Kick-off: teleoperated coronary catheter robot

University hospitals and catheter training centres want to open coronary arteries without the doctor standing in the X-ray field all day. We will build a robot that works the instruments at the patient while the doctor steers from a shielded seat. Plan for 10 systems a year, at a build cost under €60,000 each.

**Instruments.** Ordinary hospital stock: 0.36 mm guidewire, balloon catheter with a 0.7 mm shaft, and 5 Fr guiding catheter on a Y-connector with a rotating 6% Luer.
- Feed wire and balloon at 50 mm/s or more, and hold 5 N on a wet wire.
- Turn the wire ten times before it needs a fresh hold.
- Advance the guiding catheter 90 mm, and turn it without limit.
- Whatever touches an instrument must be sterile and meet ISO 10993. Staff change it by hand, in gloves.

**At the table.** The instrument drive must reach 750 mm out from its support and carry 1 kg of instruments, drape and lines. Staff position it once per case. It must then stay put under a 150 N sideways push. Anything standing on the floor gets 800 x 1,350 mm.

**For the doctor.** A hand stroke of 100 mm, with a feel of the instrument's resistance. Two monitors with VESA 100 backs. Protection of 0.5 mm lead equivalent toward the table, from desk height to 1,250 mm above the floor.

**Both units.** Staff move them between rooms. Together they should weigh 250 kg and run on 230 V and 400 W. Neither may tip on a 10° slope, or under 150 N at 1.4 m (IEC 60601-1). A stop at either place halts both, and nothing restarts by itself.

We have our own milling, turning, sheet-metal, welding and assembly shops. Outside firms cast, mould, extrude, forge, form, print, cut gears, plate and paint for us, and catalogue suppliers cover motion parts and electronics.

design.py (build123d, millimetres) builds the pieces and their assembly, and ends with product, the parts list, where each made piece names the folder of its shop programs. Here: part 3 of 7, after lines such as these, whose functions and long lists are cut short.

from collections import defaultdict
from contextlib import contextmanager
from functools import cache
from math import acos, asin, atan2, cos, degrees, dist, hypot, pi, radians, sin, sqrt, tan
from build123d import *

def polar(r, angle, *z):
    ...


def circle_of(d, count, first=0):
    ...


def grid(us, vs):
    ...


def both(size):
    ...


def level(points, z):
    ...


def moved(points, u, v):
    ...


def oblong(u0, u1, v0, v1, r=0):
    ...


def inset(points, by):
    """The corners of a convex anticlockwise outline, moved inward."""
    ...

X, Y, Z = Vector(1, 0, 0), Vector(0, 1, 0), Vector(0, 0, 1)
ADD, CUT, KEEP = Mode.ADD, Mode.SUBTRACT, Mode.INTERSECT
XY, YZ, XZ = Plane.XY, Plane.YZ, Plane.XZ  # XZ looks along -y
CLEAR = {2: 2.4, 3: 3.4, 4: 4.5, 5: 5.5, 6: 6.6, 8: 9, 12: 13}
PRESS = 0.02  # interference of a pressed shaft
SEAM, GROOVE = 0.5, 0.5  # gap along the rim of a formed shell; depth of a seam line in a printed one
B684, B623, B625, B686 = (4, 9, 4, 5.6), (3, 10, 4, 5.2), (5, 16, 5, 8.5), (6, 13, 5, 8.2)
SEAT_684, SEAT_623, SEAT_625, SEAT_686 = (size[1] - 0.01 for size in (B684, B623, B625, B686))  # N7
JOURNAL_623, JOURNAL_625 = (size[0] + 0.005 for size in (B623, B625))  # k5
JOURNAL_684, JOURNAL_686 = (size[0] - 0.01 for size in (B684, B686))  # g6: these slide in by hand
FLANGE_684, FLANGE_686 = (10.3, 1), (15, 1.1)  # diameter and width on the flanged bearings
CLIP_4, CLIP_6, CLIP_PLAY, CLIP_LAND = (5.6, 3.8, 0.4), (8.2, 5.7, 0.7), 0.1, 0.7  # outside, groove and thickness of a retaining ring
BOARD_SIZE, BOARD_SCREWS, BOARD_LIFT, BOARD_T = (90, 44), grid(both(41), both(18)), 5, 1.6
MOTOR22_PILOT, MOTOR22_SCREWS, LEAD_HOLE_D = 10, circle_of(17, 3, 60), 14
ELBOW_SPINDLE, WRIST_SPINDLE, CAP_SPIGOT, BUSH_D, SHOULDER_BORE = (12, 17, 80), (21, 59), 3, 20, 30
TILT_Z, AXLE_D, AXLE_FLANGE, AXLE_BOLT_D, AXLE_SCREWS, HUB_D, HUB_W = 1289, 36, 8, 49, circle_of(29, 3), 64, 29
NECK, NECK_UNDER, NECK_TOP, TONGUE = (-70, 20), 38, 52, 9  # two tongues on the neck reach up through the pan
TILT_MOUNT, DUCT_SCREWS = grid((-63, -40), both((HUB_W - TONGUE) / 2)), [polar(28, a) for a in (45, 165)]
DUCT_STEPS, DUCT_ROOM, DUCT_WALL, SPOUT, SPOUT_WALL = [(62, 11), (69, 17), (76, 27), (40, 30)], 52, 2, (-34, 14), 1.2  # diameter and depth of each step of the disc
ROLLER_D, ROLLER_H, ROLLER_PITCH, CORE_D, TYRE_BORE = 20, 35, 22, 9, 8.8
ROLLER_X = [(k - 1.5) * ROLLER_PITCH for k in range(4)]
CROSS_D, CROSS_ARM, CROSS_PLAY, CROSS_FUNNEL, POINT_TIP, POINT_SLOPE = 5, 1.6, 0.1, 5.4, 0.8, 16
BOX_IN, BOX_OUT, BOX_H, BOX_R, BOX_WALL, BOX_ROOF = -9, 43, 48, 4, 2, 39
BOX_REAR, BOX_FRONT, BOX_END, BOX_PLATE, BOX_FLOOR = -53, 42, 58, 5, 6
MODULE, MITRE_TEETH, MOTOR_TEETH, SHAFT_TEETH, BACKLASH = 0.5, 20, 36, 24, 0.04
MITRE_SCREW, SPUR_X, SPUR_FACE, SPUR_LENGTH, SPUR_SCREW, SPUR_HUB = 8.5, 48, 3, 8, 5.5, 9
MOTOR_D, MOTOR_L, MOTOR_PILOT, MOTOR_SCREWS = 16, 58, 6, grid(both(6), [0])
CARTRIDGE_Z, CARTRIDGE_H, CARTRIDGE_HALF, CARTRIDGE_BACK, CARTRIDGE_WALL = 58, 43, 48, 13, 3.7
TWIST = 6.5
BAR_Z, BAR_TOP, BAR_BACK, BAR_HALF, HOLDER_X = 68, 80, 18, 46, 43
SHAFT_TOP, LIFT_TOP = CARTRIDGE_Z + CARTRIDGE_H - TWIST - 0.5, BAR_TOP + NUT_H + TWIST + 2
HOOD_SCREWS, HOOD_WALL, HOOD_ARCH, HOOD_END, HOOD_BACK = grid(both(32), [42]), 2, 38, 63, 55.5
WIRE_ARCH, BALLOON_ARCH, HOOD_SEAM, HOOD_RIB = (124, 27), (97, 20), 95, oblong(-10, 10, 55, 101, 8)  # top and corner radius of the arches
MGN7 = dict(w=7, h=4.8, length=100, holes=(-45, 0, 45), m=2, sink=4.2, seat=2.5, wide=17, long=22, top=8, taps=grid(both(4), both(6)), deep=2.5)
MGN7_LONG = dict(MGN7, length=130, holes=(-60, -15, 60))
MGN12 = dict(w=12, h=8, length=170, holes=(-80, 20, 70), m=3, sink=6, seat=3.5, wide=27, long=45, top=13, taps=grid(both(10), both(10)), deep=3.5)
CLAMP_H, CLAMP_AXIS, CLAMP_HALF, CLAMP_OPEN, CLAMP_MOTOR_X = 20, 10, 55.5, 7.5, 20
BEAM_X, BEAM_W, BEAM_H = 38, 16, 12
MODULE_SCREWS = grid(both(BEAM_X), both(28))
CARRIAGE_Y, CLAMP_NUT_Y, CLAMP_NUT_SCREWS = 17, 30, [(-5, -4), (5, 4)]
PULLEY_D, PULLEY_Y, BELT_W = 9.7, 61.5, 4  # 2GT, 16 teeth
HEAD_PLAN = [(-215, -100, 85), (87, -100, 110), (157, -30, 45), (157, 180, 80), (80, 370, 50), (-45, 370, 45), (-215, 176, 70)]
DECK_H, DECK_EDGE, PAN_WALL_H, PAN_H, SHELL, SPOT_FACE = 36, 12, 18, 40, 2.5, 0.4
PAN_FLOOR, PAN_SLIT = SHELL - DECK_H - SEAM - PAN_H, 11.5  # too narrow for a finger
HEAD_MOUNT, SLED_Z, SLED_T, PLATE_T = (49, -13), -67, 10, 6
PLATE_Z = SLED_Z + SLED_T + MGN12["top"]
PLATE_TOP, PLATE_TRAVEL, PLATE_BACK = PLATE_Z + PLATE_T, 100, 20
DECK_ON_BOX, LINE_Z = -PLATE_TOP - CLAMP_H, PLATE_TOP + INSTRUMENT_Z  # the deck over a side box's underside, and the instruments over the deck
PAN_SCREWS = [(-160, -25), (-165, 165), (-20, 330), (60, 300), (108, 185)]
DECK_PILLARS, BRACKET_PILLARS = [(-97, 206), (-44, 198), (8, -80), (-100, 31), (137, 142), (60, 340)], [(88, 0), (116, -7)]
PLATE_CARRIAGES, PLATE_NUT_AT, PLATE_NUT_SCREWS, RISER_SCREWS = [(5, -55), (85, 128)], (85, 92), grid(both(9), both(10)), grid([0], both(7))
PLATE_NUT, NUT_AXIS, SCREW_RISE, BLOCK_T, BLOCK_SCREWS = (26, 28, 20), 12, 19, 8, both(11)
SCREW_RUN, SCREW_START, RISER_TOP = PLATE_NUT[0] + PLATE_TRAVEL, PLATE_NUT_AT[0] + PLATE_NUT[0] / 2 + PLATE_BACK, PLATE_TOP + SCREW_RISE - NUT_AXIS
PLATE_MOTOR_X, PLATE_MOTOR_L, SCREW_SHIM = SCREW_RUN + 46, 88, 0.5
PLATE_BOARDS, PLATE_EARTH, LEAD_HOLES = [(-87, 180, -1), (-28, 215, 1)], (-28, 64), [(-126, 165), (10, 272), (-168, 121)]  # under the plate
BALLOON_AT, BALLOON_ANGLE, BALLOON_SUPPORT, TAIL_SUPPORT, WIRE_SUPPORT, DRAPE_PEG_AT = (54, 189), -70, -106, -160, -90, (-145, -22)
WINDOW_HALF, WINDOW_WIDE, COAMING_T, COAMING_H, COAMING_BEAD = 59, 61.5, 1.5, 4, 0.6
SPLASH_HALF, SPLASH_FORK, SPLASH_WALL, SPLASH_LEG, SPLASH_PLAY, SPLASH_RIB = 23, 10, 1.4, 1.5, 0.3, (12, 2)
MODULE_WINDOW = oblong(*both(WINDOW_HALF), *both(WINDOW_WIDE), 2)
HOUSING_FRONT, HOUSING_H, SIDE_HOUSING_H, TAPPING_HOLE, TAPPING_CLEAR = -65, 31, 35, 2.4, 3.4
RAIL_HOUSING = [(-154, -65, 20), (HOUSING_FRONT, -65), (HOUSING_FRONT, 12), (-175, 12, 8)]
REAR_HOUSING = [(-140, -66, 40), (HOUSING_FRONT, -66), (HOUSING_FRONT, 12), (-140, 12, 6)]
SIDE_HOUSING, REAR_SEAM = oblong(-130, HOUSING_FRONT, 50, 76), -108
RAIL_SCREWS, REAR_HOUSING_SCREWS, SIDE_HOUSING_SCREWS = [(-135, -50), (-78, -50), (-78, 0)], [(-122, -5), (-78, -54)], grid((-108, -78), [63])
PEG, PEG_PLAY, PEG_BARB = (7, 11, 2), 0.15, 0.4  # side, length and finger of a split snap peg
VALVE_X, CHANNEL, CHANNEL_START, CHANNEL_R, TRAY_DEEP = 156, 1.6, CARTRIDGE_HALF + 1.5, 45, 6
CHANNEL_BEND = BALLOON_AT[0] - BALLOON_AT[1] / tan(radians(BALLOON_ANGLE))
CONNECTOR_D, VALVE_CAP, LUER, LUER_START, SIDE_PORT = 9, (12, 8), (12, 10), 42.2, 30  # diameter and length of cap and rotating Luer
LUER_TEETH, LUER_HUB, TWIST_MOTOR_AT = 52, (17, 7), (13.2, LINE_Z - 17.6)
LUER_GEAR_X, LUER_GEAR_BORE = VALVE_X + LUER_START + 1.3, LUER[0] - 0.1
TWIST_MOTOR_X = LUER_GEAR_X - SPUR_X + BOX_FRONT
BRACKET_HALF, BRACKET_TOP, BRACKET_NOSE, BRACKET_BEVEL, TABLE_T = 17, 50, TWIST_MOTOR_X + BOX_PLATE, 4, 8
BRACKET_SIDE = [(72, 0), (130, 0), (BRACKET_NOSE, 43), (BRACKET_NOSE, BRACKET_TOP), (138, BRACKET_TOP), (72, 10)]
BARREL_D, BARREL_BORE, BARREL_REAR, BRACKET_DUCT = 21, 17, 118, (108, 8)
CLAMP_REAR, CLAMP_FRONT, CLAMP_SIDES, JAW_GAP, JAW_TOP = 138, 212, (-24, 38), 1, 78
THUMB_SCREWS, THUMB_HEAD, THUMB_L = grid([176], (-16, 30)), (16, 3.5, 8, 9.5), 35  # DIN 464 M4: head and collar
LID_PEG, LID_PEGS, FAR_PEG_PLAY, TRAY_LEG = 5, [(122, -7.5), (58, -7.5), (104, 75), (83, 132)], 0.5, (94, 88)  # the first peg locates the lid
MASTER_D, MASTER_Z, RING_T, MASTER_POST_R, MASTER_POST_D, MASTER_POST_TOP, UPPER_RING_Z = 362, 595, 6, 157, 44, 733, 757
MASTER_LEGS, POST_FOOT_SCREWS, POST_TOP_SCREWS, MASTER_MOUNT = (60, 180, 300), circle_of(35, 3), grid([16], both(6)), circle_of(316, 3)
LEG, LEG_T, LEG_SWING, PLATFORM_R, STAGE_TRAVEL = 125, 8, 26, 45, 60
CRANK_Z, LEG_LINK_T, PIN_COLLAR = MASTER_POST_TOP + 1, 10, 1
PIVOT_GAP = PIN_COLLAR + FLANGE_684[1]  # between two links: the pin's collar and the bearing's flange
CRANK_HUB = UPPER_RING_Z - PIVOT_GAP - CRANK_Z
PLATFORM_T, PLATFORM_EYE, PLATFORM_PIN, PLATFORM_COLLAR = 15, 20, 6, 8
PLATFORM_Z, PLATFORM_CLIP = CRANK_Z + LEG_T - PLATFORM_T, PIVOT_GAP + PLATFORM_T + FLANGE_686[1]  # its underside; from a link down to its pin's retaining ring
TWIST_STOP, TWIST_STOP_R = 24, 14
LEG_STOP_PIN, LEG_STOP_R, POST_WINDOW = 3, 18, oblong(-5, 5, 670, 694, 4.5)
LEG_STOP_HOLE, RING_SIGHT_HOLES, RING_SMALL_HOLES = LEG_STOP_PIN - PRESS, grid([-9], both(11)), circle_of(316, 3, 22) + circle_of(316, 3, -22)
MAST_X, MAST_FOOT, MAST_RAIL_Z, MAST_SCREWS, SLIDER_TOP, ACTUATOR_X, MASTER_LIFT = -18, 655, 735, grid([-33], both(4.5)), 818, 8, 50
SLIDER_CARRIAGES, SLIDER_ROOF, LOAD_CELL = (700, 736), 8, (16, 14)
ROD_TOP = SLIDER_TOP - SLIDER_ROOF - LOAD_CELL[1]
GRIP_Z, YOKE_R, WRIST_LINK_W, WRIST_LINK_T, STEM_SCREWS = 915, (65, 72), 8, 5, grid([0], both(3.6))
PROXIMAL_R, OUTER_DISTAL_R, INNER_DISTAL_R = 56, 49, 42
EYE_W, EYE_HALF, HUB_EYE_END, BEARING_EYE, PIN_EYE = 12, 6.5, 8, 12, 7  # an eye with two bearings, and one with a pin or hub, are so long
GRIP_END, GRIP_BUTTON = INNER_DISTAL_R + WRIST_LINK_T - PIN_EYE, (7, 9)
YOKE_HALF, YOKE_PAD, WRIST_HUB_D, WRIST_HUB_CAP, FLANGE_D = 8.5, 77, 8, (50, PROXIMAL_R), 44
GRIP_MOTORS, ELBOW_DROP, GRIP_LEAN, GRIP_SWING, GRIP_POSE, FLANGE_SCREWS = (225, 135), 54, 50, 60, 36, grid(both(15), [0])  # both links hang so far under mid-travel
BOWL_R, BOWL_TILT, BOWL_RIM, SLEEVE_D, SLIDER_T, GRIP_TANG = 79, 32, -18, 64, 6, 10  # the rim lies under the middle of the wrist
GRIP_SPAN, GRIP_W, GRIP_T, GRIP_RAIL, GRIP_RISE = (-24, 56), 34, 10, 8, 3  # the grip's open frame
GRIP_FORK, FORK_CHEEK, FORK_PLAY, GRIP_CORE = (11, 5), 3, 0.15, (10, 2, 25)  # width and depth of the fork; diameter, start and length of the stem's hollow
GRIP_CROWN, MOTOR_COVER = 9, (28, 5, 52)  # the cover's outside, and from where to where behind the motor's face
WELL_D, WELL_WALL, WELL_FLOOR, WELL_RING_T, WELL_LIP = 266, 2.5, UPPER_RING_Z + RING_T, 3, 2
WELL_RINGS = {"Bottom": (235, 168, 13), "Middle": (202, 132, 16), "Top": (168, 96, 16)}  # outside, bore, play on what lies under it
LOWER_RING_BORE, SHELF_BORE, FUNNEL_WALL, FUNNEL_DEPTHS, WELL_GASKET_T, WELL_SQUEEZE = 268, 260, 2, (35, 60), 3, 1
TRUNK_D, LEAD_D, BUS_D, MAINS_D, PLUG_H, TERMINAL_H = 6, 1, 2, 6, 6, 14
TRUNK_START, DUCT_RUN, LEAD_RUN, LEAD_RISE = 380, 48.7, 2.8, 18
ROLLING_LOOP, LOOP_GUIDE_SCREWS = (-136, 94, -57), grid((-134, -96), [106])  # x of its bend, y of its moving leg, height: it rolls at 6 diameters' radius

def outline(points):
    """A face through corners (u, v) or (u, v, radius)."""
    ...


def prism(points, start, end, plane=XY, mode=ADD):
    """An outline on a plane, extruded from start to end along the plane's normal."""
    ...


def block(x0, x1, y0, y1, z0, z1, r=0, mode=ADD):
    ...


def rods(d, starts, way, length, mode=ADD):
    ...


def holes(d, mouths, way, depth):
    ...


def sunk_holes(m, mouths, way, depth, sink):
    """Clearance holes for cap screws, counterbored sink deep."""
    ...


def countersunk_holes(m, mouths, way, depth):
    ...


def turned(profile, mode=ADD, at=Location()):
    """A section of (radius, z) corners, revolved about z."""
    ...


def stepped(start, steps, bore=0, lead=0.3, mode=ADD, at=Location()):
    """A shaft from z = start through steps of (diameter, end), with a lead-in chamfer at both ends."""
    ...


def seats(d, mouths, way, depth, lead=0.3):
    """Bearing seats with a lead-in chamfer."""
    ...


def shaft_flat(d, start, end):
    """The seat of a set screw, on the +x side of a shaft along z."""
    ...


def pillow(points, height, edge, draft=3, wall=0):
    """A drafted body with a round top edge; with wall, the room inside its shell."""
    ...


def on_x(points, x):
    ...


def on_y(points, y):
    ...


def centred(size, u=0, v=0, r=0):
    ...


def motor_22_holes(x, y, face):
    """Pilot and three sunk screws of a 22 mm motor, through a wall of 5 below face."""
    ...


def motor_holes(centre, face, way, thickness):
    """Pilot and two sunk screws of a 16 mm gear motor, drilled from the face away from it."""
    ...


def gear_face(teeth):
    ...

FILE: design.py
def make_clamp_screw():
    shoulder = CLAMP_HALF + BOX_PLATE - B623[2]
    with BuildPart() as p:
        stepped(-shoulder - B623[2], [(JOURNAL_623, -shoulder), (4.5, -CLAMP_HALF), (6, -2), (5, 2), (6, CLAMP_HALF), (4.5, shoulder),
                                      (JOURNAL_623, shoulder + B623[2]), (2.98, PULLEY_Y + 11)])
        shaft_flat(3, PULLEY_Y, PULLEY_Y + 11)
    return p.part


def make_clamp_nut():
    with BuildPart() as p:
        block(-7.5, 7.5, -8, 8, -16, 0)
        holes(6.06, [(0, -8, CLAMP_AXIS - CLAMP_H)], Y, 16)
        holes(2, level(CLAMP_NUT_SCREWS, 0), -Z, 5)
    return p.part


def make_rail_beam():
    with BuildPart() as p:
        block(*both(CLAMP_HALF), *both(BEAM_W / 2), 0, BEAM_H)
        block(-14, 14, *both(BEAM_W), 0, 5, mode=CUT)  # way for the motor leads
        holes(2, level(grid(MGN7["holes"], [0]), BEAM_H), -Z, BEAM_H)
        holes(3, [(y, 0, 0) for _, y in MODULE_SCREWS[:2]], Z, BEAM_H)
        for s in both(1):
            holes(3, [(s * CLAMP_HALF, 0, BEAM_H / 2)], X * -s, 7.5)
    return p.part


def make_clamp_end_plate():
    """Its z looks away from the module."""
    with BuildPart() as p:
        block(*both(BEAM_X + BEAM_W / 2), 0, CLAMP_H - 1.5, 0, BOX_PLATE, 1)
        seats(SEAT_623, [(0, CLAMP_AXIS, BOX_PLATE)], -Z, B623[2])
        holes(7.5, [(0, CLAMP_AXIS, 0)], Z, BOX_PLATE)
        holes(CLEAR[3], level(grid(both(BEAM_X), [BEAM_H / 2]), 0), Z, BOX_PLATE)
        motor_holes((-CLAMP_MOTOR_X, CLAMP_AXIS), BOX_PLATE, -Z, BOX_PLATE)
    return p.part

def make_pulley():
    with BuildPart() as p:
        stepped(0, [(9, 4.5), (13, 5.3), (PULLEY_D, 10.2), (13, 11)], 3, lead=0)
        holes(1.1, level(circle_of(PULLEY_D - 0.4, 16), 5.3), Z, 4.9)
        holes(2, [(0, 0, 2.2)], X, 4.5)
    return p.part


def make_belt():
    with BuildPart() as p:
        with BuildSketch():
            SlotCenterToCenter(CLAMP_MOTOR_X, PULLEY_D + 1.6)
            SlotCenterToCenter(CLAMP_MOTOR_X, PULLEY_D, mode=CUT)
        extrude(amount=BELT_W)
    return p.part


def module_hood(top, r, closed_from):
    """Slides with its side box, just over the deck and outside the coaming. The arch is open toward the cartridge up to closed_from."""
    foot, shelf, face = DECK_ON_BOX + 1, CARTRIDGE_Z - TWIST - 0.6, BAR_BACK + 0.6
    end, back = HOOD_END - HOOD_WALL, HOOD_BACK - HOOD_WALL
    arch = lambda w: [(w - HOOD_ARCH, BOX_H), (HOOD_ARCH - w, BOX_H), (HOOD_ARCH - w, top - w, r - w), (w - HOOD_ARCH, top - w, r - w)]
    with BuildPart() as p:
        prism([(-HOOD_END, foot), (HOOD_END, foot), (HOOD_END, shelf, 4), (-HOOD_END, shelf, 4)], -HOOD_BACK, -CARTRIDGE_BACK - 1, XZ)
        prism(arch(0), -HOOD_BACK, -face, XZ)
        fillet([e for e in p.faces().sort_by(Axis.Y)[-1].edges() if e.center().Z > foot + 1], 3)
        prism([(0, 0), (back, 0), (back, BOX_H + 1, 2), (0, BOX_H + 1)], -end, end, YZ, CUT)
        prism(arch(HOOD_WALL), 0.5 - back, -face - HOOD_WALL, XZ, CUT)
        prism(outline(arch(HOOD_WALL)) & outline(oblong(*both(HOOD_ARCH), 0, closed_from)), -face - HOOD_WALL, -face, XZ, CUT)
        block(*both(BAR_HALF + 0.6), CARTRIDGE_BACK, face, BOX_H, shelf, mode=CUT)  # passes over the bar
        rods(8, on_y(HOOD_SCREWS, BOX_OUT), Y, back - BOX_OUT)
        sunk_holes(2, on_y(HOOD_SCREWS, HOOD_BACK), -Y, HOOD_BACK - BOX_OUT, back - BOX_OUT)
    return p.part


def make_wire_hood():
    shell = module_hood(*WIRE_ARCH, LIFT_TOP + 1)
    with BuildPart() as p:
        add(shell)
        block(*both(HOOD_ARCH), HOOD_BACK - GROOVE, HOOD_BACK, HOOD_SEAM, HOOD_SEAM + 1, mode=CUT)
        for s in both(1):
            block(s * (HOOD_ARCH - GROOVE), s * HOOD_ARCH, 0, HOOD_BACK, HOOD_SEAM, HOOD_SEAM + 1, mode=CUT)
        extrude(XZ.offset(GROOVE - HOOD_BACK) * outline(HOOD_RIB), -4, taper=25)  # finger rib
    return p.part


def make_balloon_hood():
    """Lower than the guidewire's, since it covers no lift."""
    return module_hood(*BALLOON_ARCH, BAR_TOP + 2)


def make_splash_guard():
    """A sterile gutter over the slit between the side boxes, at any opening. The roller shafts pass through rimmed slots,
    and what drips runs down its legs, outside the deck's coaming, onto which they snap."""
    floor, rim, foot = CLAMP_H + BOX_H + SPLASH_PLAY, CLAMP_H + CARTRIDGE_Z - TWIST - SPLASH_PLAY, -PLATE_TOP
    barb = WINDOW_HALF + COAMING_T + 0.1
    leg, r = barb + COAMING_BEAD, CROSS_D / 2 + SPLASH_PLAY
    end, top = leg + SPLASH_LEG, floor + SPLASH_WALL
    half = [(leg, floor, 3), (leg, foot + 2.6), (barb, foot + 2), (barb, foot + 1.2), (leg, foot), (end, foot), (end, top, 4)]
    rib = [(leg, floor, 3), (leg, foot), (end + SPLASH_RIB[1], foot), (end + SPLASH_RIB[1], rim, 5)]
    mirrored = lambda side: side + [(-u, *rest) for u, *rest in side[::-1]]
    slots = grid(ROLLER_X, both((ROLLER_D + CLAMP_OPEN) / 2))
    with BuildPart() as p:
        prism(mirrored(half), *both(SPLASH_HALF), XZ)
        for s in both(1):
            prism(mirrored(rib), s * (SPLASH_HALF - SPLASH_RIB[0]), s * SPLASH_HALF, XZ)
        for grow, mode in ((SPLASH_WALL, ADD), (0, CUT)):
            with BuildSketch(XY.offset(floor)):
                with Locations(*slots):
                    SlotCenterToCenter(CLAMP_OPEN, 2 * (r + grow), rotation=90)
            extrude(amount=rim - floor, mode=mode)
        prism(oblong(*both(SPLASH_FORK), 0, foot + 9, 2), *both(end), YZ, CUT)
    return p.part


# ---------------------------------------------------------------- drive head

BALLOON = Plane(origin=BALLOON_AT, x_dir=polar(1, BALLOON_ANGLE, 0), z_dir=Z)
MODULE_PLANES = (XY, BALLOON)
SCREW_BLOCKS = [SCREW_START - x for x in (-BLOCK_T / 2, SCREW_RUN + BLOCK_T / 2, PLATE_MOTOR_X - BLOCK_T / 2)]
SPOUT_Y = HEAD_MOUNT[1] + DUCT_RUN - HUB_W / 2


def by_balloon(u, v=0):
    return tuple(BALLOON.from_local_coords((u, v)))[:2]


def deck_body(wall):
    return pillow(HEAD_PLAN, DECK_H, DECK_EDGE, wall=wall)


def deck_windows():
    """The side boxes stand up through these, each pair inside its coaming."""
    window = inset(MODULE_WINDOW, -COAMING_T - COAMING_BEAD - 0.3)
    return [window, [(*by_balloon(u, v), r) for u, v, r in window]]


def housing_screws():
    return [by_balloon(*s) for s in RAIL_SCREWS] + REAR_HOUSING_SCREWS + SIDE_HOUSING_SCREWS


def make_head_deck():
    with BuildPart() as p:
        add(deck_body(0))
        add(deck_body(SHELL), mode=CUT)
        for window in deck_windows():
            prism(window, DECK_H - 4, DECK_H, mode=CUT)
        holes(CLEAR[4], level(DECK_PILLARS + BRACKET_PILLARS + [BRACKET_DUCT], DECK_H), -Z, 5)
        holes(TAPPING_CLEAR, level(housing_screws(), DECK_H), -Z, 5)
    return p.part


def make_module_coaming():
    """Bonded into a window, it keeps out what runs over the deck; its beads hold the splash guard"""
    face = WINDOW_HALF + COAMING_T
    with BuildPart() as p:
        prism(inset(MODULE_WINDOW, -COAMING_T), -SHELL, COAMING_H)
        prism(inset(MODULE_WINDOW, -COAMING_T - 4), -SHELL - COAMING_T, -SHELL)
        for sx, sy in grid(both(1), both(1)):
            prism([(sx * face, 2), (sx * (face + COAMING_BEAD), 2.6), (sx * (face + COAMING_BEAD), 3), (sx * face, COAMING_H)], sy * SPLASH_FORK, sy * SPLASH_HALF, XZ)
        prism(MODULE_WINDOW, -SHELL - COAMING_T, COAMING_H, mode=CUT)
    return p.part


def pan_body(wall):
    """The lower shell, upside down."""
    with BuildPart(mode=Mode.PRIVATE) as p:
        extrude(outline(inset([(x, -y, r) for x, y, r in HEAD_PLAN[::-1]], wall)), PAN_H - wall, taper=3)
        chamfer(p.edges().group_by(Axis.Z)[-1], PAN_H - PAN_WALL_H - 0.55 * wall)
        fillet([e for e in p.edges() if e.bounding_box().size.Z < 0.01 and e.center().Z > 1], 7 - wall)
    return p.part


def pan_slits():
    """For the tilt bracket's two tongues and the harness spout, over the whole stroke; seen from below."""
    lanes = [(NECK, HEAD_MOUNT[1] + v) for _, v in TILT_MOUNT[:2]] + [(SPOUT, SPOUT_Y)]
    return [moved(oblong(rear + PLATE_BACK - PLATE_TRAVEL - 6, front + PLATE_BACK + 6, *both(PAN_SLIT / 2), 4), HEAD_MOUNT[0], -y) for (rear, front), y in lanes]


def make_head_pan():
    with BuildPart() as p:
        add(pan_body(0))
        add(pan_body(SHELL), mode=CUT)
        for slit in pan_slits():
            prism(slit, 0, PAN_H, mode=CUT)
        for d, depth in ((CLEAR[4], 5), (9, SPOT_FACE)):
            holes(d, [(u, -v, PAN_H) for u, v in PAN_SCREWS], -Z, depth)
    return p.part


def plate_rails():
    return moved(PLATE_CARRIAGES, PLATE_BACK - PLATE_TRAVEL / 2, 0)


def make_loop_guide():
    """A channel under the moving plate, into which the harness rolls; a tie holds it at the front end"""
    (x0, y), (x1, _) = LOOP_GUIDE_SCREWS
    back, low = ROLLING_LOOP[1] + TRUNK_D / 2 + 0.5, ROLLING_LOOP[2] - 10
    with BuildPart() as p:
        prism([(back - 12, low - SHELL), (back + SHELL, low - SHELL), (back + SHELL, PLATE_Z - 4), (y + 5, PLATE_Z - 4), (y + 5, PLATE_Z), (back, PLATE_Z), (back, low), (back - 12, low)],
              x0 - 6, x1 + 6, YZ)
        holes(CLEAR[3], level(LOOP_GUIDE_SCREWS, PLATE_Z), -Z, 4)
        block(x1 - 12, x1 - 7, back, back + SHELL, PLATE_Z - 7, PLATE_Z - 5, mode=CUT)
    return p.part


def pillar(d, length, m, depth):
    with BuildPart() as p:
        stepped(0, [(d, length)], lead=0.5)
        holes(m, [(0, 0, 0)], Z, depth)
        holes(m, [(0, 0, length)], -Z, depth)
    return p.part


def make_deck_pillar():
    return pillar(12, -SHELL - PLATE_TOP, 4, 11)


def make_plate_post():
    return pillar(12, PLATE_Z - PAN_FLOOR, 4, 11)


def make_sled():
    """Stands on the tilt bracket and carries the two carriages and the ball nut, round the harness."""
    with BuildPart() as p:
        prism([(-24, -70, 6), (60, -70, 10), (108, -20, 10), (108, 144, 6), (68, 144, 4), (68, 8, 6), (-24, 8, 6)], 0, SLED_T)
        sunk_holes(3, level(carriage_screws(), 0), Z, SLED_T, SLED_T - 5)
        holes(5, level(moved(TILT_MOUNT, *HEAD_MOUNT), 0), Z, SLED_T)
        holes(CLEAR[4], level(moved(RISER_SCREWS, *PLATE_NUT_AT), 0), Z, SLED_T)
    return p.part


def carriage_screws():
    return [s for spot in PLATE_CARRIAGES for s in moved(MGN12["taps"], *spot)]


def make_plate_riser():
    """Lifts the ball nut through the slot in the moving plate."""
    height = RISER_TOP - SLED_Z - SLED_T
    with BuildPart() as p:
        prism(centred((PLATE_NUT[0] - 1, PLATE_NUT[1]), 0, 0, 2), 0, height)
        holes(3, level(PLATE_NUT_SCREWS, height), -Z, 9)
        holes(4, level(RISER_SCREWS, 0), Z, 10)
    return p.part


def screw_block():
    block(-16, 16, -SCREW_RISE, 13, -BLOCK_T, 0, 1)
    holes(4, [(u, -SCREW_RISE, -BLOCK_T / 2) for u in BLOCK_SCREWS], Y, 10)


def make_bearing_block():
    with BuildPart() as p:
        screw_block()
        seats(SEAT_625, [(0, 0, 0)], -Z, B625[2] + 1)
        holes(13, [(0, 0, 0)], -Z, BLOCK_T)
    return p.part


def make_motor_block():
    with BuildPart() as p:
        screw_block()
        holes(23, [(0, 0, -BLOCK_T)], Z, BLOCK_T - 5)
        motor_22_holes(0, 0, 0)
    return p.part


def make_plate_screw():
    end = SCREW_RUN + 1 - SCREW_SHIM
    with BuildPart() as p:
        stepped(-6, [(JOURNAL_625, -1), (8, end), (JOURNAL_625, end + B625[2]), (4.98, end + 20)])
        shaft_flat(5, end + 12, end + 20)
    return p.part


def make_plate_nut():
    length, _, height = PLATE_NUT
    with BuildPart() as p:
        prism(centred(PLATE_NUT[:2]), 0, height)
        holes(8.06, [(-length / 2, 0, NUT_AXIS)], X, length)
        holes(CLEAR[3], level(PLATE_NUT_SCREWS, 0), Z, height)
    return p.part


def make_shaft_coupling():
    with BuildPart() as p:
        stepped(0, [(16, 8), (14, 15), (16, 23)], 4)
        holes(5, [(0, 0, 0)], Z, 11)
        holes(3, [(8, 0, 4), (8, 0, 19)], -X, 8)
    return p.part


def module_screws():
    return MODULE_SCREWS + [by_balloon(*s) for s in MODULE_SCREWS]


def block_screws():
    return moved(grid(SCREW_BLOCKS, BLOCK_SCREWS), 0, PLATE_NUT_AT[1])


def make_moving_plate():
    """The head's chassis: modules, shell and bracket all ride on it."""
    riser_slot = moved(oblong(SCREW_START - SCREW_RUN, SCREW_START, *both(PLATE_NUT[1] / 2 + 1), 1), 0, PLATE_NUT_AT[1])
    with BuildPart() as p:
        prism(inset(HEAD_PLAN, 10), PLATE_Z, PLATE_TOP)
        for window in (riser_slot, oblong(-188, -115, -5, 75, 10), oblong(-140, -62, -40, -18, 10), oblong(78, 130, 22, 60, 10)):
            prism(window, PLATE_Z, PLATE_TOP, mode=CUT)
        holes(BUSH_D, level(LEAD_HOLES, PLATE_Z), Z, PLATE_T)
        holes(3, [(x - u, y, PLATE_Z) for x, y in plate_rails() for u in MGN12["holes"]], Z, PLATE_T)
        holes(3, level(LOOP_GUIDE_SCREWS + [(x + v, y + u) for x, y, _ in PLATE_BOARDS for u, v in BOARD_SCREWS], PLATE_Z), Z, PLATE_T)
        holes(4, [(*PLATE_EARTH, PLATE_Z)], Z, PLATE_T)
        countersunk_holes(3, level(module_screws(), PLATE_Z), Z, PLATE_T)
        countersunk_holes(4, level(DECK_PILLARS + BRACKET_PILLARS + block_screws(), PLATE_Z), Z, PLATE_T)
        countersunk_holes(4, level(PAN_SCREWS, PLATE_TOP), -Z, PLATE_T)
    return p.part


def snap_peg(x, y, z, side, length, finger):
    """Two fingers under z; their barbs slope both ways, so that a pull of about 20 N frees them."""
    half = side / 2 - PEG_PLAY
    section = [(half - finger, 0), (half, 0), (half, PEG_PLAY - length), (side / 2 + PEG_BARB, -length - PEG_BARB), (side / 2 + PEG_BARB, -length - 1),
               (half - 0.2, -length - 3), (half - finger, -length - 3)]
    for s in both(1):
        prism([(x + s * u, z + v) for u, v in section], -y - half, half - y, XZ)


def peg_socket(plane, spot, top):
    """A blind socket in a boss, so that nothing runs through it."""
    side, length, _ = PEG
    rods(15, [plane.from_local_coords((*spot, top))], -Z, length + 5)
    prism(centred((side, side), *spot), top - length, top, plane, CUT)
    prism(centred((side + 2, side), *spot), top - length - 3.5, top - length, plane, CUT)


def deck_housing(plan, height, nose, edge, screws, sockets=()):
    """A low shell behind a module, rounded over at its rear end and screwed on from under the deck."""
    rear = plan[-1][0]
    side = [(rear, -10), (0, -10), (0, height), (rear, height, nose)]
    with BuildPart() as p:
        prism(plan, 0, height)
        prism(side, -100, 100, XZ, KEEP)
        if edge:
            flanks = p.faces().filter_by(Axis.Y) if nose else p.faces().sort_by(Axis.Z)[-1:]
            fillet([e for e in flanks.edges() if e.center().Z > 1 and e.center().X < HOUSING_FRONT - 1], edge)
        with BuildPart(mode=CUT):
            prism(inset(plan, HOOD_WALL), 0, height)
            prism(inset(side, HOOD_WALL), -100, 100, XZ, KEEP)
        rods(8, level(screws, 0), Z, height - 1)
        holes(TAPPING_HOLE, level(screws, 0), Z, 9)
        for x in sockets:
            peg_socket(XY, (x, 0), height)
    return p.part


def make_rail_housing():
    """Carries the balloon catheter's two supports."""
    shell = deck_housing(RAIL_HOUSING, HOUSING_H, 0, 3, RAIL_SCREWS, (BALLOON_SUPPORT, TAIL_SUPPORT))
    with BuildPart() as p:
        add(shell)
        rods(11, [(*DRAPE_PEG_AT, HOUSING_H)], -Z, 10)
        holes(5.2, [(*DRAPE_PEG_AT, HOUSING_H)], -Z, 8.5)
    return p.part


def make_rear_housing():
    """Carries the guidewire's support."""
    shell = deck_housing(REAR_HOUSING, HOUSING_H, 16, 0, REAR_HOUSING_SCREWS, [WIRE_SUPPORT])
    with BuildPart() as p:
        add(shell)
        with BuildPart(mode=CUT):
            block(REAR_SEAM, REAR_SEAM + 1, -100, 100, 0, HOUSING_H)
            prism(inset(REAR_HOUSING, GROOVE), 0, HOUSING_H - GROOVE, mode=CUT)
    return p.part


def make_side_housing():
    """Walls in the lane of the guidewire's tail on its left."""
    return deck_housing(SIDE_HOUSING, SIDE_HOUSING_H, 17, 3.5, SIDE_HOUSING_SCREWS)


def make_drape_peg():
    """The eyelet of the sterile drape hooks over it."""
    with BuildPart() as p:
        stepped(-8, [(5, 0), (8, 9), (5, 22)], lead=0.5)
    return p.part


def instrument_slot(top, half):
    prism([(-1, top - 1), (1, top - 1), (1, top + 2), (3, top + 5), (-3, top + 5), (-1, top + 2)], -half, half, YZ, CUT)


def make_catheter_support():
    """A post with a slotted guide across it. Sterile and used once, like the cartridges; it plugs in by hand."""
    top = LINE_Z - HOUSING_H
    with BuildPart() as p:
        stepped(0, [(14, 3), (10, top - 5)], lead=0)
        snap_peg(0, 0, 0, *PEG)
        block(-6, 6, -6, 6, top - 5, top + 5, 2)
        rods(5.5, [(-20, 0, top - 0.5)], X, 40)
        instrument_slot(top, 20)
    return p.part


def make_tail_support():
    """The thin last post under the balloon catheter's shaft; sterile and used once."""
    top = LINE_Z - HOUSING_H
    with BuildPart() as p:
        stepped(0, [(11, 2), (6, 14), (3.5, top - 3)], lead=0)
        snap_peg(0, 0, 0, *PEG)
        prism(oblong(-5, 5, top - 4, top + 5, 1.5), -2.5, 2.5, YZ)
        instrument_slot(top, 3)
    return p.part


def make_connector_bracket():
    """Slants out over the nose. A barrel on its left side holds the motor that turns the guiding catheter; the leads run down inside it."""
    (y, z), (u, v) = TWIST_MOTOR_AT, BRACKET_DUCT
    with BuildPart() as p:
        prism(BRACKET_SIDE, *both(BRACKET_HALF), XZ)
        chamfer([e for e in p.edges() if min(e.bounding_box().size.X, e.bounding_box().size.Z) > 20], BRACKET_BEVEL)
        block(THUMB_SCREWS[0][0] - 10, BRACKET_NOSE, *CLAMP_SIDES, BRACKET_TOP - TABLE_T, BRACKET_TOP, 5)
        rods(BARREL_D, [(BARREL_REAR, y, z)], X, BRACKET_NOSE - BARREL_REAR)
        prism([(y - 13, z - 13, 12.9), (y + 13, z - 13, 12.9), (y + 13, BRACKET_TOP), (y - 13, BRACKET_TOP)], BRACKET_NOSE - 2, CLAMP_FRONT - 3, YZ)  # guards the motor's gear
        prism([(y - 10.7, z - 10.7, 10.6), (y + 10.7, z - 10.7, 10.6), (y + 10.7, LINE_Z), (y - 10.7, LINE_Z)], BRACKET_NOSE, CLAMP_FRONT, YZ, CUT)
        holes(BARREL_BORE, [(TWIST_MOTOR_X, y, z)], -X, 100)
        holes(BARREL_D + 1, [(BARREL_REAR, y, z)], -X, 20)
        holes(MOTOR_PILOT + 0.2, [(BRACKET_NOSE, y, z)], -X, BOX_PLATE)
        sunk_holes(2, on_x(moved(MOTOR_SCREWS, y, z), BRACKET_NOSE), -X, BOX_PLATE, 2.5)
        prism([(u - 4, 0), (u + 4, 0), (BARREL_REAR + 12, z - 16), (BARREL_REAR + 12, z), (BARREL_REAR + 5, z), (BARREL_REAR + 5, z - 13), (u - 4, 6)], -v - 3, 2 - v, XZ, CUT)
        sunk_holes(4, level(BRACKET_PILLARS, BRACKET_TOP), -Z, BRACKET_TOP, BRACKET_TOP - 6)
        clamp_rooms()
        for spot in THUMB_SCREWS:
            prism(moved(circle_of(7.2 / cos(pi / 6), 6), *spot), 20, BRACKET_TOP - 3.5, mode=CUT)
    return p.part


def make_barrel_plug():
    with BuildPart() as p:
        stepped(-4, [(BARREL_BORE + 0.2, 0), (BARREL_D - 1, 1.5)])
    return p.part


def balloon_way():
    """Corners of the balloon's channel, from its rollers to the valve."""
    return [by_balloon(CHANNEL_START - 1), (CHANNEL_BEND, 0), (VALVE_X, 0)]


def tray_plan(end):
    """A fork with one arm to each module."""
    along = lambda v, y: (CHANNEL_BEND + (y * cos(radians(BALLOON_ANGLE)) - v) / sin(radians(BALLOON_ANGLE)), y)
    return [(CHANNEL_START, -13, 3), (end, -13), (end, 20), (*along(13, 20), 8), (*by_balloon(CHANNEL_START, 13), 3), (*by_balloon(CHANNEL_START, -6), 3),
            (*along(-6, 6), 8), (CHANNEL_START, 6, 3)]


def clamp_rooms():
    """What the connector's cap, the Luer gear and the Luer take out of the clamp and its bracket."""
    holes(VALVE_CAP[0] + 1, [(VALVE_X, 0, LINE_Z)], X, VALVE_CAP[1] + 0.4)
    holes(MODULE * (LUER_TEETH + 2) + 2, [(VALVE_X + LUER_START - 0.7, 0, LINE_Z)], X, LUER_HUB[1] + 3)
    holes(LUER[0] + 2, [(VALVE_X + LUER_START, 0, LINE_Z)], X, 20)
    holes(CLEAR[4], level(THUMB_SCREWS, JAW_TOP), -Z, JAW_TOP)


def make_connector_holder():
    """The clamp's lower half, with a tray that has a channel each for wire and balloon. Only 17 mm lie free behind it, over which the wire bears 11 N.
    It is sterile and used once, and is keyed on the bracket's barrel."""
    top, v, (y, z) = LINE_Z + CHANNEL / 2, VALVE_X, TWIST_MOTOR_AT
    under = top - TRAY_DEEP
    with BuildPart() as p:
        prism(tray_plan(v), under, top)
        block(CLAMP_REAR, CLAMP_FRONT, *CLAMP_SIDES, BRACKET_TOP, top, 8)
        prism(oblong(y - 13, y + 13, z - 13, top - 2, 12), CLAMP_FRONT - 2.5, CLAMP_FRONT, YZ)  # closes the gear guard
        with BuildSketch(XY.offset(top)):
            with BuildLine():
                FilletPolyline(balloon_way(), radius=CHANNEL_R)
            trace(line_width=CHANNEL)
        extrude(amount=CHANNEL, dir=-Z, mode=CUT)
        prism([(CHANNEL_START, -CHANNEL / 2), (v, -CHANNEL / 2), (v, CHANNEL / 2), (v - 18, 3.2), (v - 18, CHANNEL / 2), (CHANNEL_START, CHANNEL / 2)], top - CHANNEL, top, mode=CUT)
        for plane in MODULE_PLANES:  # flared mouths
            prism(moved([(-1, -2.5), (4, 0), (-1, 2.5)], CHANNEL_START, 0), top - CHANNEL, top, plane, CUT)
        seats(LID_PEG, level(LID_PEGS, top), -Z, TRAY_DEEP)
        rods(8, [(*TRAY_LEG, 0)], Z, under)
        holes(BARREL_D + 0.4, [(BARREL_REAR, y, z)], X, CLAMP_FRONT - 2.5 - BARREL_REAR)
        holes(CONNECTOR_D, [(v, 0, LINE_Z)], X, LUER_START)
        block(v, v + LUER_START, *both(CONNECTOR_D / 2 + 0.2), LINE_Z - 1, top, mode=CUT)
        clamp_rooms()
    return p.part


def make_connector_jaw():
    """The clamp's upper half: two thumb screws draw it down on the connector, and it covers the Luer gear. Sterile and used once."""
    under, (near, far) = LINE_Z + CHANNEL / 2 + JAW_GAP, CLAMP_SIDES
    x = THUMB_SCREWS[0][0]
    with BuildPart() as p:
        block(CLAMP_REAR + 4, CLAMP_FRONT, near + 6, -near - 6, under, JAW_TOP, 6)
        block(x - 10, x + 10, near, far, under, JAW_TOP, 7)
        chamfer(p.edges().group_by(Axis.Z)[-1], 1.5)
        block(CLAMP_REAR, VALVE_X, near, far, under, under + 3.2 - JAW_GAP, mode=CUT)  # laps over the guide lid
        for u in (CLAMP_REAR + 10, CLAMP_REAR + 16, CLAMP_REAR + 22):  # finger grooves
            block(u - 1, u + 1, near, far, JAW_TOP - 2.5, JAW_TOP, mode=CUT)
        holes(CONNECTOR_D, [(VALVE_X, 0, LINE_Z)], X, LUER_START)
        block(VALVE_X + 10, VALVE_X + SIDE_PORT + 2, -3.5, 3.5, under, JAW_TOP, 1, CUT)
        clamp_rooms()
    return p.part


def make_thumb_screw():
    head, rim, collar, height = THUMB_HEAD
    with BuildPart() as p:
        stepped(-THUMB_L, [(4, 0), (collar, height - rim), (head, height)], lead=0.4)
    return p.part


def make_guide_lid():
    """Pegged over the channels once wire and balloon are laid in; the clamp's jaw keeps it down."""
    with BuildPart() as p:
        prism(tray_plan(VALVE_X - 0.5), 0, 3)
        block(60, CLAMP_REAR - 8, -1.5, 1.5, 3, 8, 1)  # finger rib
        prism(oblong(60, 185, -1.5, 1.5, 1), 3, 8, BALLOON)
        for k, spot in enumerate(LID_PEGS):
            stepped(-TRAY_DEEP, [(LID_PEG - 2 * (FAR_PEG_PLAY if k else PEG_PLAY), 1)], lead=0.5, at=Pos(*spot, 0))
    return p.part


def make_y_connector():
    with BuildPart() as p:
        stepped(0, [VALVE_CAP, (CONNECTOR_D, LUER_START), (6, LUER_START + 7)], lead=0.5)
        rods(5.5, [(0, 0, SIDE_PORT)], (1, 0, -1), 24)
        holes(2.4, [(0, 0, 0)], Z, 50)
        holes(2.2, [(0, 0, SIDE_PORT)], (1, 0, -1), 24)
    return p.part


def make_rotating_luer():
    with BuildPart() as p:
        stepped(LUER_START, [(LUER[0], LUER_START + LUER[1]), (4, LUER_START + LUER[1] + 7.5)], 2.4)
        holes(6.06, [(0, 0, LUER_START)], Z, 7.1)
    return p.part


def make_luer_gear():
    """Pressed onto the rotating Luer before the set is sterilised."""
    with BuildPart() as p:
        prism(gear_face(LUER_TEETH), 0, SPUR_FACE)
        rods(LUER_HUB[0], [(0, 0, 0)], Z, LUER_HUB[1])
        holes(LUER_GEAR_BORE, [(0, 0, 0)], Z, LUER_HUB[1])
    return p.part


# ---------------------------------------------------------------- haptic master

GRIP_AXIS = Vector(-sin(radians(GRIP_LEAN)), 0, -cos(radians(GRIP_LEAN)))
BOWL_AXIS = Z.rotate(Axis.Y, BOWL_TILT)
WRIST_ELBOWS = [Vector(polar(cos(radians(ELBOW_DROP)), a, -sin(radians(ELBOW_DROP)))) for a in both(45)]
DISTAL_ARC = GRIP_AXIS.get_angle(WRIST_ELBOWS[0])


def at_posts(points):
    return [polar(hypot(x + MASTER_POST_R, y), a + degrees(atan2(y, x + MASTER_POST_R))) for a in MASTER_LEGS for x, y in points]


def make_lower_ring():
    with BuildPart() as p:
        stepped(0, [(MASTER_D, RING_T)], LOWER_RING_BORE, lead=0)
        holes(LEAD_HOLE_D, level(at_posts([(0, 0)]), 0), Z, RING_T)
        holes(5, level(MASTER_MOUNT, 0), Z, RING_T)
        holes(CLEAR[3], level(at_posts(POST_FOOT_SCREWS) + RING_SMALL_HOLES, 0), Z, RING_T)
    return p.part


def make_upper_ring():
    with BuildPart() as p:
        stepped(0, [(MASTER_D, RING_T)], 205, lead=0)
        countersunk_holes(3, level(at_posts(POST_TOP_SCREWS), RING_T), -Z, RING_T)
        holes(SEAT_684, level(at_posts([(0, 0)]), 0), Z, RING_T)
        holes(7, level(at_posts(RING_SIGHT_HOLES), 0), Z, RING_T)
    return p.part


def leg_stops():
    """The two pins on a post against which its crank is homed"""
    middle = leg_angles(0)[0]
    return [polar(LEG_STOP_R, middle + a) for a in both(LEG_SWING + degrees(asin((7 + LEG_STOP_PIN / 2) / LEG_STOP_R)))]


def make_master_post():
    foot = MASTER_Z + RING_T
    with BuildPart() as p:
        stepped(foot, [(MASTER_POST_D, MASTER_POST_TOP)], lead=0.5)
        holes(25, [(0, 0, foot)], Z, MASTER_POST_TOP - 5 - foot)
        motor_22_holes(0, 0, MASTER_POST_TOP)
        holes(3, level(POST_FOOT_SCREWS, foot), Z, 9)
        holes(3, level(POST_TOP_SCREWS, MASTER_POST_TOP), -Z, 8)
        holes(LEG_STOP_HOLE, level(leg_stops(), MASTER_POST_TOP), -Z, 10)
        prism(POST_WINDOW, MASTER_POST_D / 2 - 3, MASTER_POST_D / 2, XZ, CUT)
    return p.part


def make_post_block():
    with BuildPart() as p:
        block(11.5, 21, -10, 10, MASTER_POST_TOP, UPPER_RING_Z, 2)
        holes(CLEAR[3], level(POST_TOP_SCREWS, UPPER_RING_Z), -Z, 30)
    return p.part


def make_leg_crank():
    """A pin in its hub runs in the upper ring, so that the motor's shaft isn't bent."""
    with BuildPart() as p:
        block(-7, LEG + 7, -7, 7, 0, LEG_T, 5)
        block(-7, 7, -7, 7, 0, CRANK_HUB, 5)
        holes(4, [(0, 0, 0), (LEG, 0, 0)], Z, CRANK_HUB)
        holes(3, [(-8, 0, LEG_T / 2)], X, 8)
    return p.part


def make_leg_link():
    with BuildPart() as p:
        block(-7, LEG + 7, -7, 7, 0, LEG_LINK_T, 7)
        seats(SEAT_684, [(0, 0, LEG_LINK_T)], -Z, LEG_LINK_T)
        holes(PLATFORM_PIN, [(LEG, 0, 0)], Z, LEG_LINK_T)
    return p.part


def clip_groove(clip, z):
    """Diameter, start and end of the groove for a retaining ring that lies at z."""
    _, groove, thickness = clip
    return groove, z, z + thickness + CLIP_PLAY

def necked(d, start, end):
    turned(oblong(d / 2, d, start, end), CUT)


def clip_seat(eye):
    """From the link that holds a pin to its retaining ring, over an eye with two bearings."""
    return PIVOT_GAP + eye + FLANGE_684[1]


def collar_pin(shank, eye=0, tang=0):
    """Pressed into a link up to its collar, on the bench. The bearings of an eye slide onto it and a ring holds them; with no eye, it floats in one bearing."""
    end = clip_seat(eye) + CLIP_4[2] + CLIP_PLAY + CLIP_LAND if eye else PIN_COLLAR + B684[2]
    with BuildPart() as p:
        stepped(-shank - tang, [(3.5, -shank)] * bool(tang) + [(4 + PRESS, 0), (5.4, PIN_COLLAR), (JOURNAL_684, end)])
        if eye:
            necked(*clip_groove(CLIP_4, clip_seat(eye)))
    return p.part


def make_leg_pin():
    return collar_pin(LEG_T, LEG_LINK_T)


def make_platform_pin():
    """Pressed into a leg link up to its collar. It slides down through two bearings of the platform, and a ring holds it."""
    with BuildPart() as p:
        stepped(-LEG_LINK_T, [(PLATFORM_PIN + PRESS, 0), (PLATFORM_COLLAR, PIVOT_GAP - FLANGE_686[1]), (JOURNAL_686, PLATFORM_CLIP + CLIP_6[2] + CLIP_PLAY + CLIP_LAND)])
        necked(*clip_groove(CLIP_6, PLATFORM_CLIP))
    return p.part


def make_short_pin():
    return collar_pin(PIN_EYE)


def make_elbow_pin():
    return collar_pin(PIN_EYE, BEARING_EYE)


def make_grip_pin():
    return collar_pin(PIN_EYE, BEARING_EYE, GRIP_TANG)


def platform_pins():
    return [polar(PLATFORM_R, a + 90) for a in MASTER_LEGS]


def twist_stops():
    aside = degrees(asin((7 + LEG_STOP_PIN / 2) / TWIST_STOP_R)) - TWIST_STOP
    return [moved([polar(TWIST_STOP_R, a + 90 + aside)], *pin)[0] for a, pin in zip(MASTER_LEGS, platform_pins())]


def make_moving_platform():
    """Each eye holds two bearings, far enough apart to take the moment of a push at the grip."""
    with BuildPart() as p:
        with BuildSketch():
            Circle(PLATFORM_R + 6)
            for pin, stop in zip(platform_pins(), twist_stops()):
                SlotCenterPoint((Vector(pin) + Vector(stop)) / 2, stop, PLATFORM_EYE)
        extrude(amount=PLATFORM_T)
        holes(54, [(0, 0, 0)], Z, PLATFORM_T)
        seats(SEAT_686, level(platform_pins(), PLATFORM_T), -Z, PLATFORM_T)
        holes(LEG_STOP_HOLE, level(twist_stops(), PLATFORM_T), -Z, 10)
        holes(3, level(MAST_SCREWS, 0), Z, 9)
    return p.part


def make_lift_mast():
    back, top = MAST_X - 6, MAST_RAIL_Z + MGN7_LONG["length"] / 2
    with BuildPart() as p:
        prism([(back, MAST_FOOT - 5), (ACTUATOR_X + 9, MAST_FOOT - 5), (ACTUATOR_X + 9, MAST_FOOT), (MAST_X, MAST_FOOT, 3.5), (MAST_X, top), (back, top),
               (back, PLATFORM_Z, 1.5), (-38, PLATFORM_Z), (-38, PLATFORM_Z - 6), (back, PLATFORM_Z - 6, 3.5)], -8, 8, XZ)
        holes(2, [(MAST_X, 0, MAST_RAIL_Z + u) for u in MGN7_LONG["holes"]], -X, 6)
        holes(CLEAR[3], level(MAST_SCREWS, PLATFORM_Z), -Z, 6)
        holes(CLEAR[4], [(ACTUATOR_X, 0, MAST_FOOT)], -Z, 5)
    return p.part


def slider_screws():
    return [(v, z + u) for z in SLIDER_CARRIAGES for u, v in MGN7["taps"]]


def make_lift_slider():
    """Rides on two carriages: 30 N at the grip is 180 N on the upper one."""
    back, foot, roof = MAST_X + MGN7["top"], SLIDER_CARRIAGES[0] - MGN7["long"] / 2, SLIDER_TOP - SLIDER_ROOF
    with BuildPart() as p:
        prism([(back, foot), (back + SLIDER_T, foot), (back + SLIDER_T, roof, 3.5), (ACTUATOR_X + 7, roof), (ACTUATOR_X + 7, SLIDER_TOP), (back, SLIDER_TOP)], -9, 9, XZ)
        holes(CLEAR[2], on_x(slider_screws(), back), X, SLIDER_T)
        holes(3, level(STEM_SCREWS, SLIDER_TOP), -Z, SLIDER_ROOF)
        countersunk_holes(3, [(ACTUATOR_X, 0, SLIDER_TOP)], -Z, SLIDER_ROOF)
    return p.part


def make_lift_actuator():
    with BuildPart() as p:
        stepped(MAST_FOOT, [(16, ROD_TOP - 6)])
        holes(8.06, [(0, 0, ROD_TOP - 6)], -Z, 70)
        holes(4, [(0, 0, MAST_FOOT)], Z, 8)
    return p.part


def make_lift_actuator_rod():
    with BuildPart() as p:
        stepped(ROD_TOP - 76, [(8, ROD_TOP)])
        holes(3, [(0, 0, ROD_TOP)], -Z, 8)
    return p.part


def make_load_cell():
    """Feels the hand's push or pull, which the actuator then follows."""
    with BuildPart() as p:
        stepped(-6, [(3, 0), LOAD_CELL])
        holes(3, [(0, 0, LOAD_CELL[1])], -Z, 6)
    return p.part


def arch(r0, r1, sweep, stub):
    """Corners of a band about the origin that runs straight on by stub at both ends."""
    at = lambda r, v, angle: polar(hypot(r, v), angle + degrees(atan2(v, r)))
    knee = lambda r: (*at(r, r * tan(radians(sweep / 2)), 0), r)
    return [at(r0, -stub, 0), at(r1, -stub, 0), knee(r1), at(r1, stub, sweep), at(r0, stub, sweep), knee(r0)]


def make_wrist_stem():
    """Origin at the middle of the wrist."""
    (r0, r1), foot = YOKE_R, SLIDER_TOP - GRIP_Z
    with BuildPart() as p:
        prism([(-5, foot), (5, foot), (5, -r0), (-r0, -r0, r0 - 8), (-r0, -YOKE_HALF), (-r1, -YOKE_HALF), (-r1, -r1, r1 - 9), (-5, -r1, 3.5)], -7.5, 7.5, XZ)
        sunk_holes(3, level(STEM_SCREWS, -r0), -Z, 40, 8)
        holes(3, level(moved(STEM_SCREWS, -(r0 + r1) / 2, 0), -YOKE_HALF), -Z, 11)
    return p.part


def make_wrist_yoke():
    """Each pad holds two bearings, which take the hand's load off the motor."""
    r0, r1 = YOKE_R
    with BuildPart() as p:
        prism(arch(r0, r1, 90, 19), *both(YOKE_HALF))
        for angle, s in ((0, 1), (90, -1)):
            pad = XY.rotated((0, 0, angle))
            prism([(r0 + 1, s * -19), (YOKE_PAD, s * -19), (YOKE_PAD, s * 18), polar(r1 + 1, s * 40), polar(r1 + 1, s * 50), polar(r0 + 3, s * 22), (r0 + 1, 0)], *both(YOKE_HALF), pad)
            for face, out in ((r0 + FLANGE_686[1], -1), (YOKE_PAD - FLANGE_686[1], 1)):  # lands for the bearings' flanges
                prism([(face + 3 * out, -16), (face, -9, 6.5), (face, 9, 6.5), (face + 3 * out, 16)], *both(YOKE_HALF), pad, CUT)
            holes(SEAT_686, [pad.from_local_coords((YOKE_PAD, 0, 0))], -pad.x_dir, YOKE_PAD - r0 + 1)
            holes(3, [pad.from_local_coords((YOKE_PAD, u, 0)) for u, _ in FLANGE_SCREWS], -pad.x_dir, 8)
        holes(CLEAR[3], [XY.rotated((0, 0, 45)).from_local_coords(((r0 + r1) / 2, v, -YOKE_HALF)) for _, v in STEM_SCREWS], Z, 2 * YOKE_HALF)
    return p.part


HUB_FLAT = [PROXIMAL_R + PIN_EYE / 2 + u for u in both(2)]


def make_wrist_hub():
    """Slides through a proximal link into the yoke's bearings; the motor's shaft only turns it. Its z runs out from the middle of the wrist."""
    with BuildPart() as p:
        stepped(WRIST_HUB_CAP[0], [(12, WRIST_HUB_CAP[1]), (WRIST_HUB_D - 0.01, YOKE_R[0]), (JOURNAL_686, YOKE_PAD + CLIP_6[2] + CLIP_PLAY + CLIP_LAND)], 4)
        necked(*clip_groove(CLIP_6, YOKE_PAD))
        shaft_flat(WRIST_HUB_D, *HUB_FLAT)
        holes(3, [(0, 0, sum(WRIST_HUB_CAP) / 2)], -Y, 6)
        holes(2, level(circle_of(8, 3, 90), WRIST_HUB_CAP[0]), Z, 2)
    return p.part


def make_motor_flange():
    with BuildPart() as p:
        stepped(0, [(FLANGE_D, 5)], lead=0.5)
        holes(CLEAR[2], level(circle_of(FLANGE_D - 6, 4, 45), 0), Z, 5)
        motor_22_holes(0, 0, 5)
        holes(CLEAR[3], level(FLANGE_SCREWS, 0), Z, 5)
    return p.part


def make_motor_cover():
    outside, start, end = MOTOR_COVER
    with BuildPart() as p:
        stepped(start, [(outside, end)], 22.1, 0.8)
    return p.part


def wrist_link(r, sweep, *eyes):
    """A curved band with an eye at each end: its bore, where it starts along the radius, its length, and how far it reaches past the bore.
    The band is over half as thick as it is wide, so that it is stiff for its weight: 30 N at the grip spring the linkage 1 mm and put under 90 N on a bearing."""
    straight = EYE_HALF / tan(radians(sweep / 2))
    band = outline([(u, v, *(knee - straight for knee in rest)) for u, v, *rest in arch(r, r + WRIST_LINK_T, sweep, 0)])
    ends = list(zip(eyes, (0, sweep), (1, -1)))
    with BuildSketch(mode=Mode.PRIVATE) as web:
        add(band)
        for (_, start, length, _), angle, s in ends:  # a gusset runs from each eye into the band
            add(Rot(0, 0, angle) * outline([(start, 0), (start + length, 0), (start + length, s * EYE_HALF), (r + WRIST_LINK_T / 2 - 1, s * (EYE_HALF + length)), (start, s * EYE_HALF)]))
        fillet([v for v in web.edges().filter_by(GeomType.CIRCLE).vertices() if all(v.distance_to(w) > 0.1 for w in band.vertices())], 3.5)
    prism(web.sketch, *both(WRIST_LINK_W / 2))
    for (d, start, length, past), angle, s in ends:
        along = XY.rotated((0, 0, angle))
        prism(oblong(start, start + length, -s * past, s * EYE_HALF), *both(EYE_W / 2), along)
        holes(d, [polar(start, angle, 0)], along.x_dir, length)


def bearing_eye(start):
    return (SEAT_684, start, BEARING_EYE, EYE_HALF)


ELBOW_EYE = PROXIMAL_R - PIVOT_GAP - BEARING_EYE


def make_proximal_link():
    with BuildPart() as p:
        wrist_link(PROXIMAL_R, 90, (WRIST_HUB_D, PROXIMAL_R, PIN_EYE, HUB_EYE_END), (4, PROXIMAL_R, PIN_EYE, 5))
        holes(3, [(PROXIMAL_R + PIN_EYE / 2, 0, 0)], -Y, HUB_EYE_END)
    return p.part


def make_outer_distal_link():
    with BuildPart() as p:
        wrist_link(OUTER_DISTAL_R, DISTAL_ARC, bearing_eye(ELBOW_EYE), bearing_eye(OUTER_DISTAL_R))
    return p.part


def make_inner_distal_link():
    with BuildPart() as p:
        wrist_link(INNER_DISTAL_R, DISTAL_ARC, bearing_eye(ELBOW_EYE), (4, GRIP_END, PIN_EYE, 5))
    return p.part


GRIP = Plane(origin=(0, 0, 0), x_dir=GRIP_AXIS.cross(Y), z_dir=GRIP_AXIS)
GRIP_LEAD_Z, GRIP_LEAD_WAY = 18, Vector(WRIST_ELBOWS[1].dot(GRIP.x_dir), WRIST_ELBOWS[1].dot(GRIP.y_dir), 1).normalized()


def make_grip():
    """An open frame across the bowl. Its z runs from the middle of the wrist down its stem. The hold-to-run button lies under the thumb, and its lead leaves toward the inner distal link.
    A fork at the foot of the stem keys it to that link's eye."""
    (d, depth), (rear, front), frame = GRIP_BUTTON, GRIP_SPAN, XY.offset(-GRIP_RISE)
    (wide, deep), (core, start, length) = GRIP_FORK, GRIP_CORE
    fork, gap = Plane(origin=(0, 0, GRIP_END - FORK_PLAY), x_dir=(GRIP_LEAD_WAY.X, GRIP_LEAD_WAY.Y, 0), z_dir=Z), EYE_W + 2 * FORK_PLAY
    with BuildPart() as p:
        prism(oblong(rear, front, *both(GRIP_W / 2), 9), *both(GRIP_T / 2), frame)
        prism(oblong(10, front - GRIP_RAIL, *both(GRIP_W / 2 - GRIP_RAIL), 4), *both(GRIP_T / 2), frame, CUT)
        prism(oblong(rear + GRIP_RAIL - 1, -10, *both(GRIP_W / 2 - GRIP_RAIL), 3), *both(GRIP_T / 2), frame, CUT)
        fillet(p.faces().filter_by(Axis.Z).edges(), 2.5)
        stepped(-GRIP_CROWN, [(13, GRIP_END - 2)])
        prism(centred((wide, gap + 2 * FORK_CHEEK), r=1.5), -FORK_CHEEK, deep, fork)
        prism(centred((2 * wide, gap)), 0, deep, fork, CUT)
        holes(core, [(0, 0, start)], Z, length)
        holes(3.8, [(0, 0, GRIP_END)], -Z, GRIP_TANG + 1)
        holes(d + 0.2, [(0, 0, -GRIP_CROWN)], Z, depth)
        holes(4.5, [(0, 0, -GRIP_CROWN)], Z, GRIP_CROWN + GRIP_LEAD_Z + 2)
        holes(3, [(0, 0, GRIP_LEAD_Z)], GRIP_LEAD_WAY, 14)
    return p.part


def make_grip_button():
    d, depth = GRIP_BUTTON
    with BuildPart() as p:
        stepped(-8.5, [(d - 1.5, -7), (d, depth - 7)])
    return p.part


def make_grip_bowl():
    with BuildPart() as p:
        Sphere(BOWL_R)
        rods(30, [(0, 0, -BOWL_R + 3)], -Z, 12)
        Sphere(BOWL_R - 2, mode=CUT)
        prism(centred((200, 200)), BOWL_RIM, 100, XY.rotated((0, BOWL_TILT, 0)), CUT)
        block(-5.1, 5.1, -7.6, 7.6, -100, 0, mode=CUT)
        for angle in GRIP_MOTORS:
            holes(FLANGE_D + 7, [(0, 0, 0)], polar(1, angle, 0), 90)
    return p.part


def make_lift_sleeve():
    """Its skirt keeps down the stack of loose rings that closes the well."""
    r, skirt = SLEEVE_D / 2, WELL_FLOOR + len(WELL_RINGS) * WELL_RING_T + 0.8
    with BuildPart() as p:
        turned([(r - 2, CRANK_Z + LEG_T), (r + 3, CRANK_Z + LEG_T), (r + 3, CRANK_Z + LEG_T + 1.2), (r, CRANK_Z + LEG_T + 1.2), (r, skirt), (66, skirt), (66, skirt + WELL_RING_T),
                (r, skirt + WELL_RING_T), (r, SLIDER_TOP + 2, 2), (22, SLIDER_TOP + 2), (22, SLIDER_TOP), (r - 2, SLIDER_TOP)])
    return p.part


def well_ring(name, lip=True):
    """Upside down; its lip drags the ring under it along."""
    d, bore, _ = WELL_RINGS[name]
    with BuildPart() as p:
        stepped(0, [(d, WELL_RING_T)] + [(bore + 2 * WELL_LIP, WELL_RING_T + WELL_LIP)] * lip, bore, lead=0)
    return p.part


def make_bottom_well_ring():
    return well_ring("Bottom", lip=False)


def make_middle_well_ring():
    return well_ring("Middle")


def make_top_well_ring():
    return well_ring("Top")


def make_well_gasket():
    """Seals the well's wall on the upper ring, so that a spill can only leave by the ring's bore"""
    with BuildPart() as p:
        stepped(0, [(WELL_D + 8, WELL_GASKET_T)], WELL_D - 2 * WELL_WALL + 1, lead=0)
    return p.part
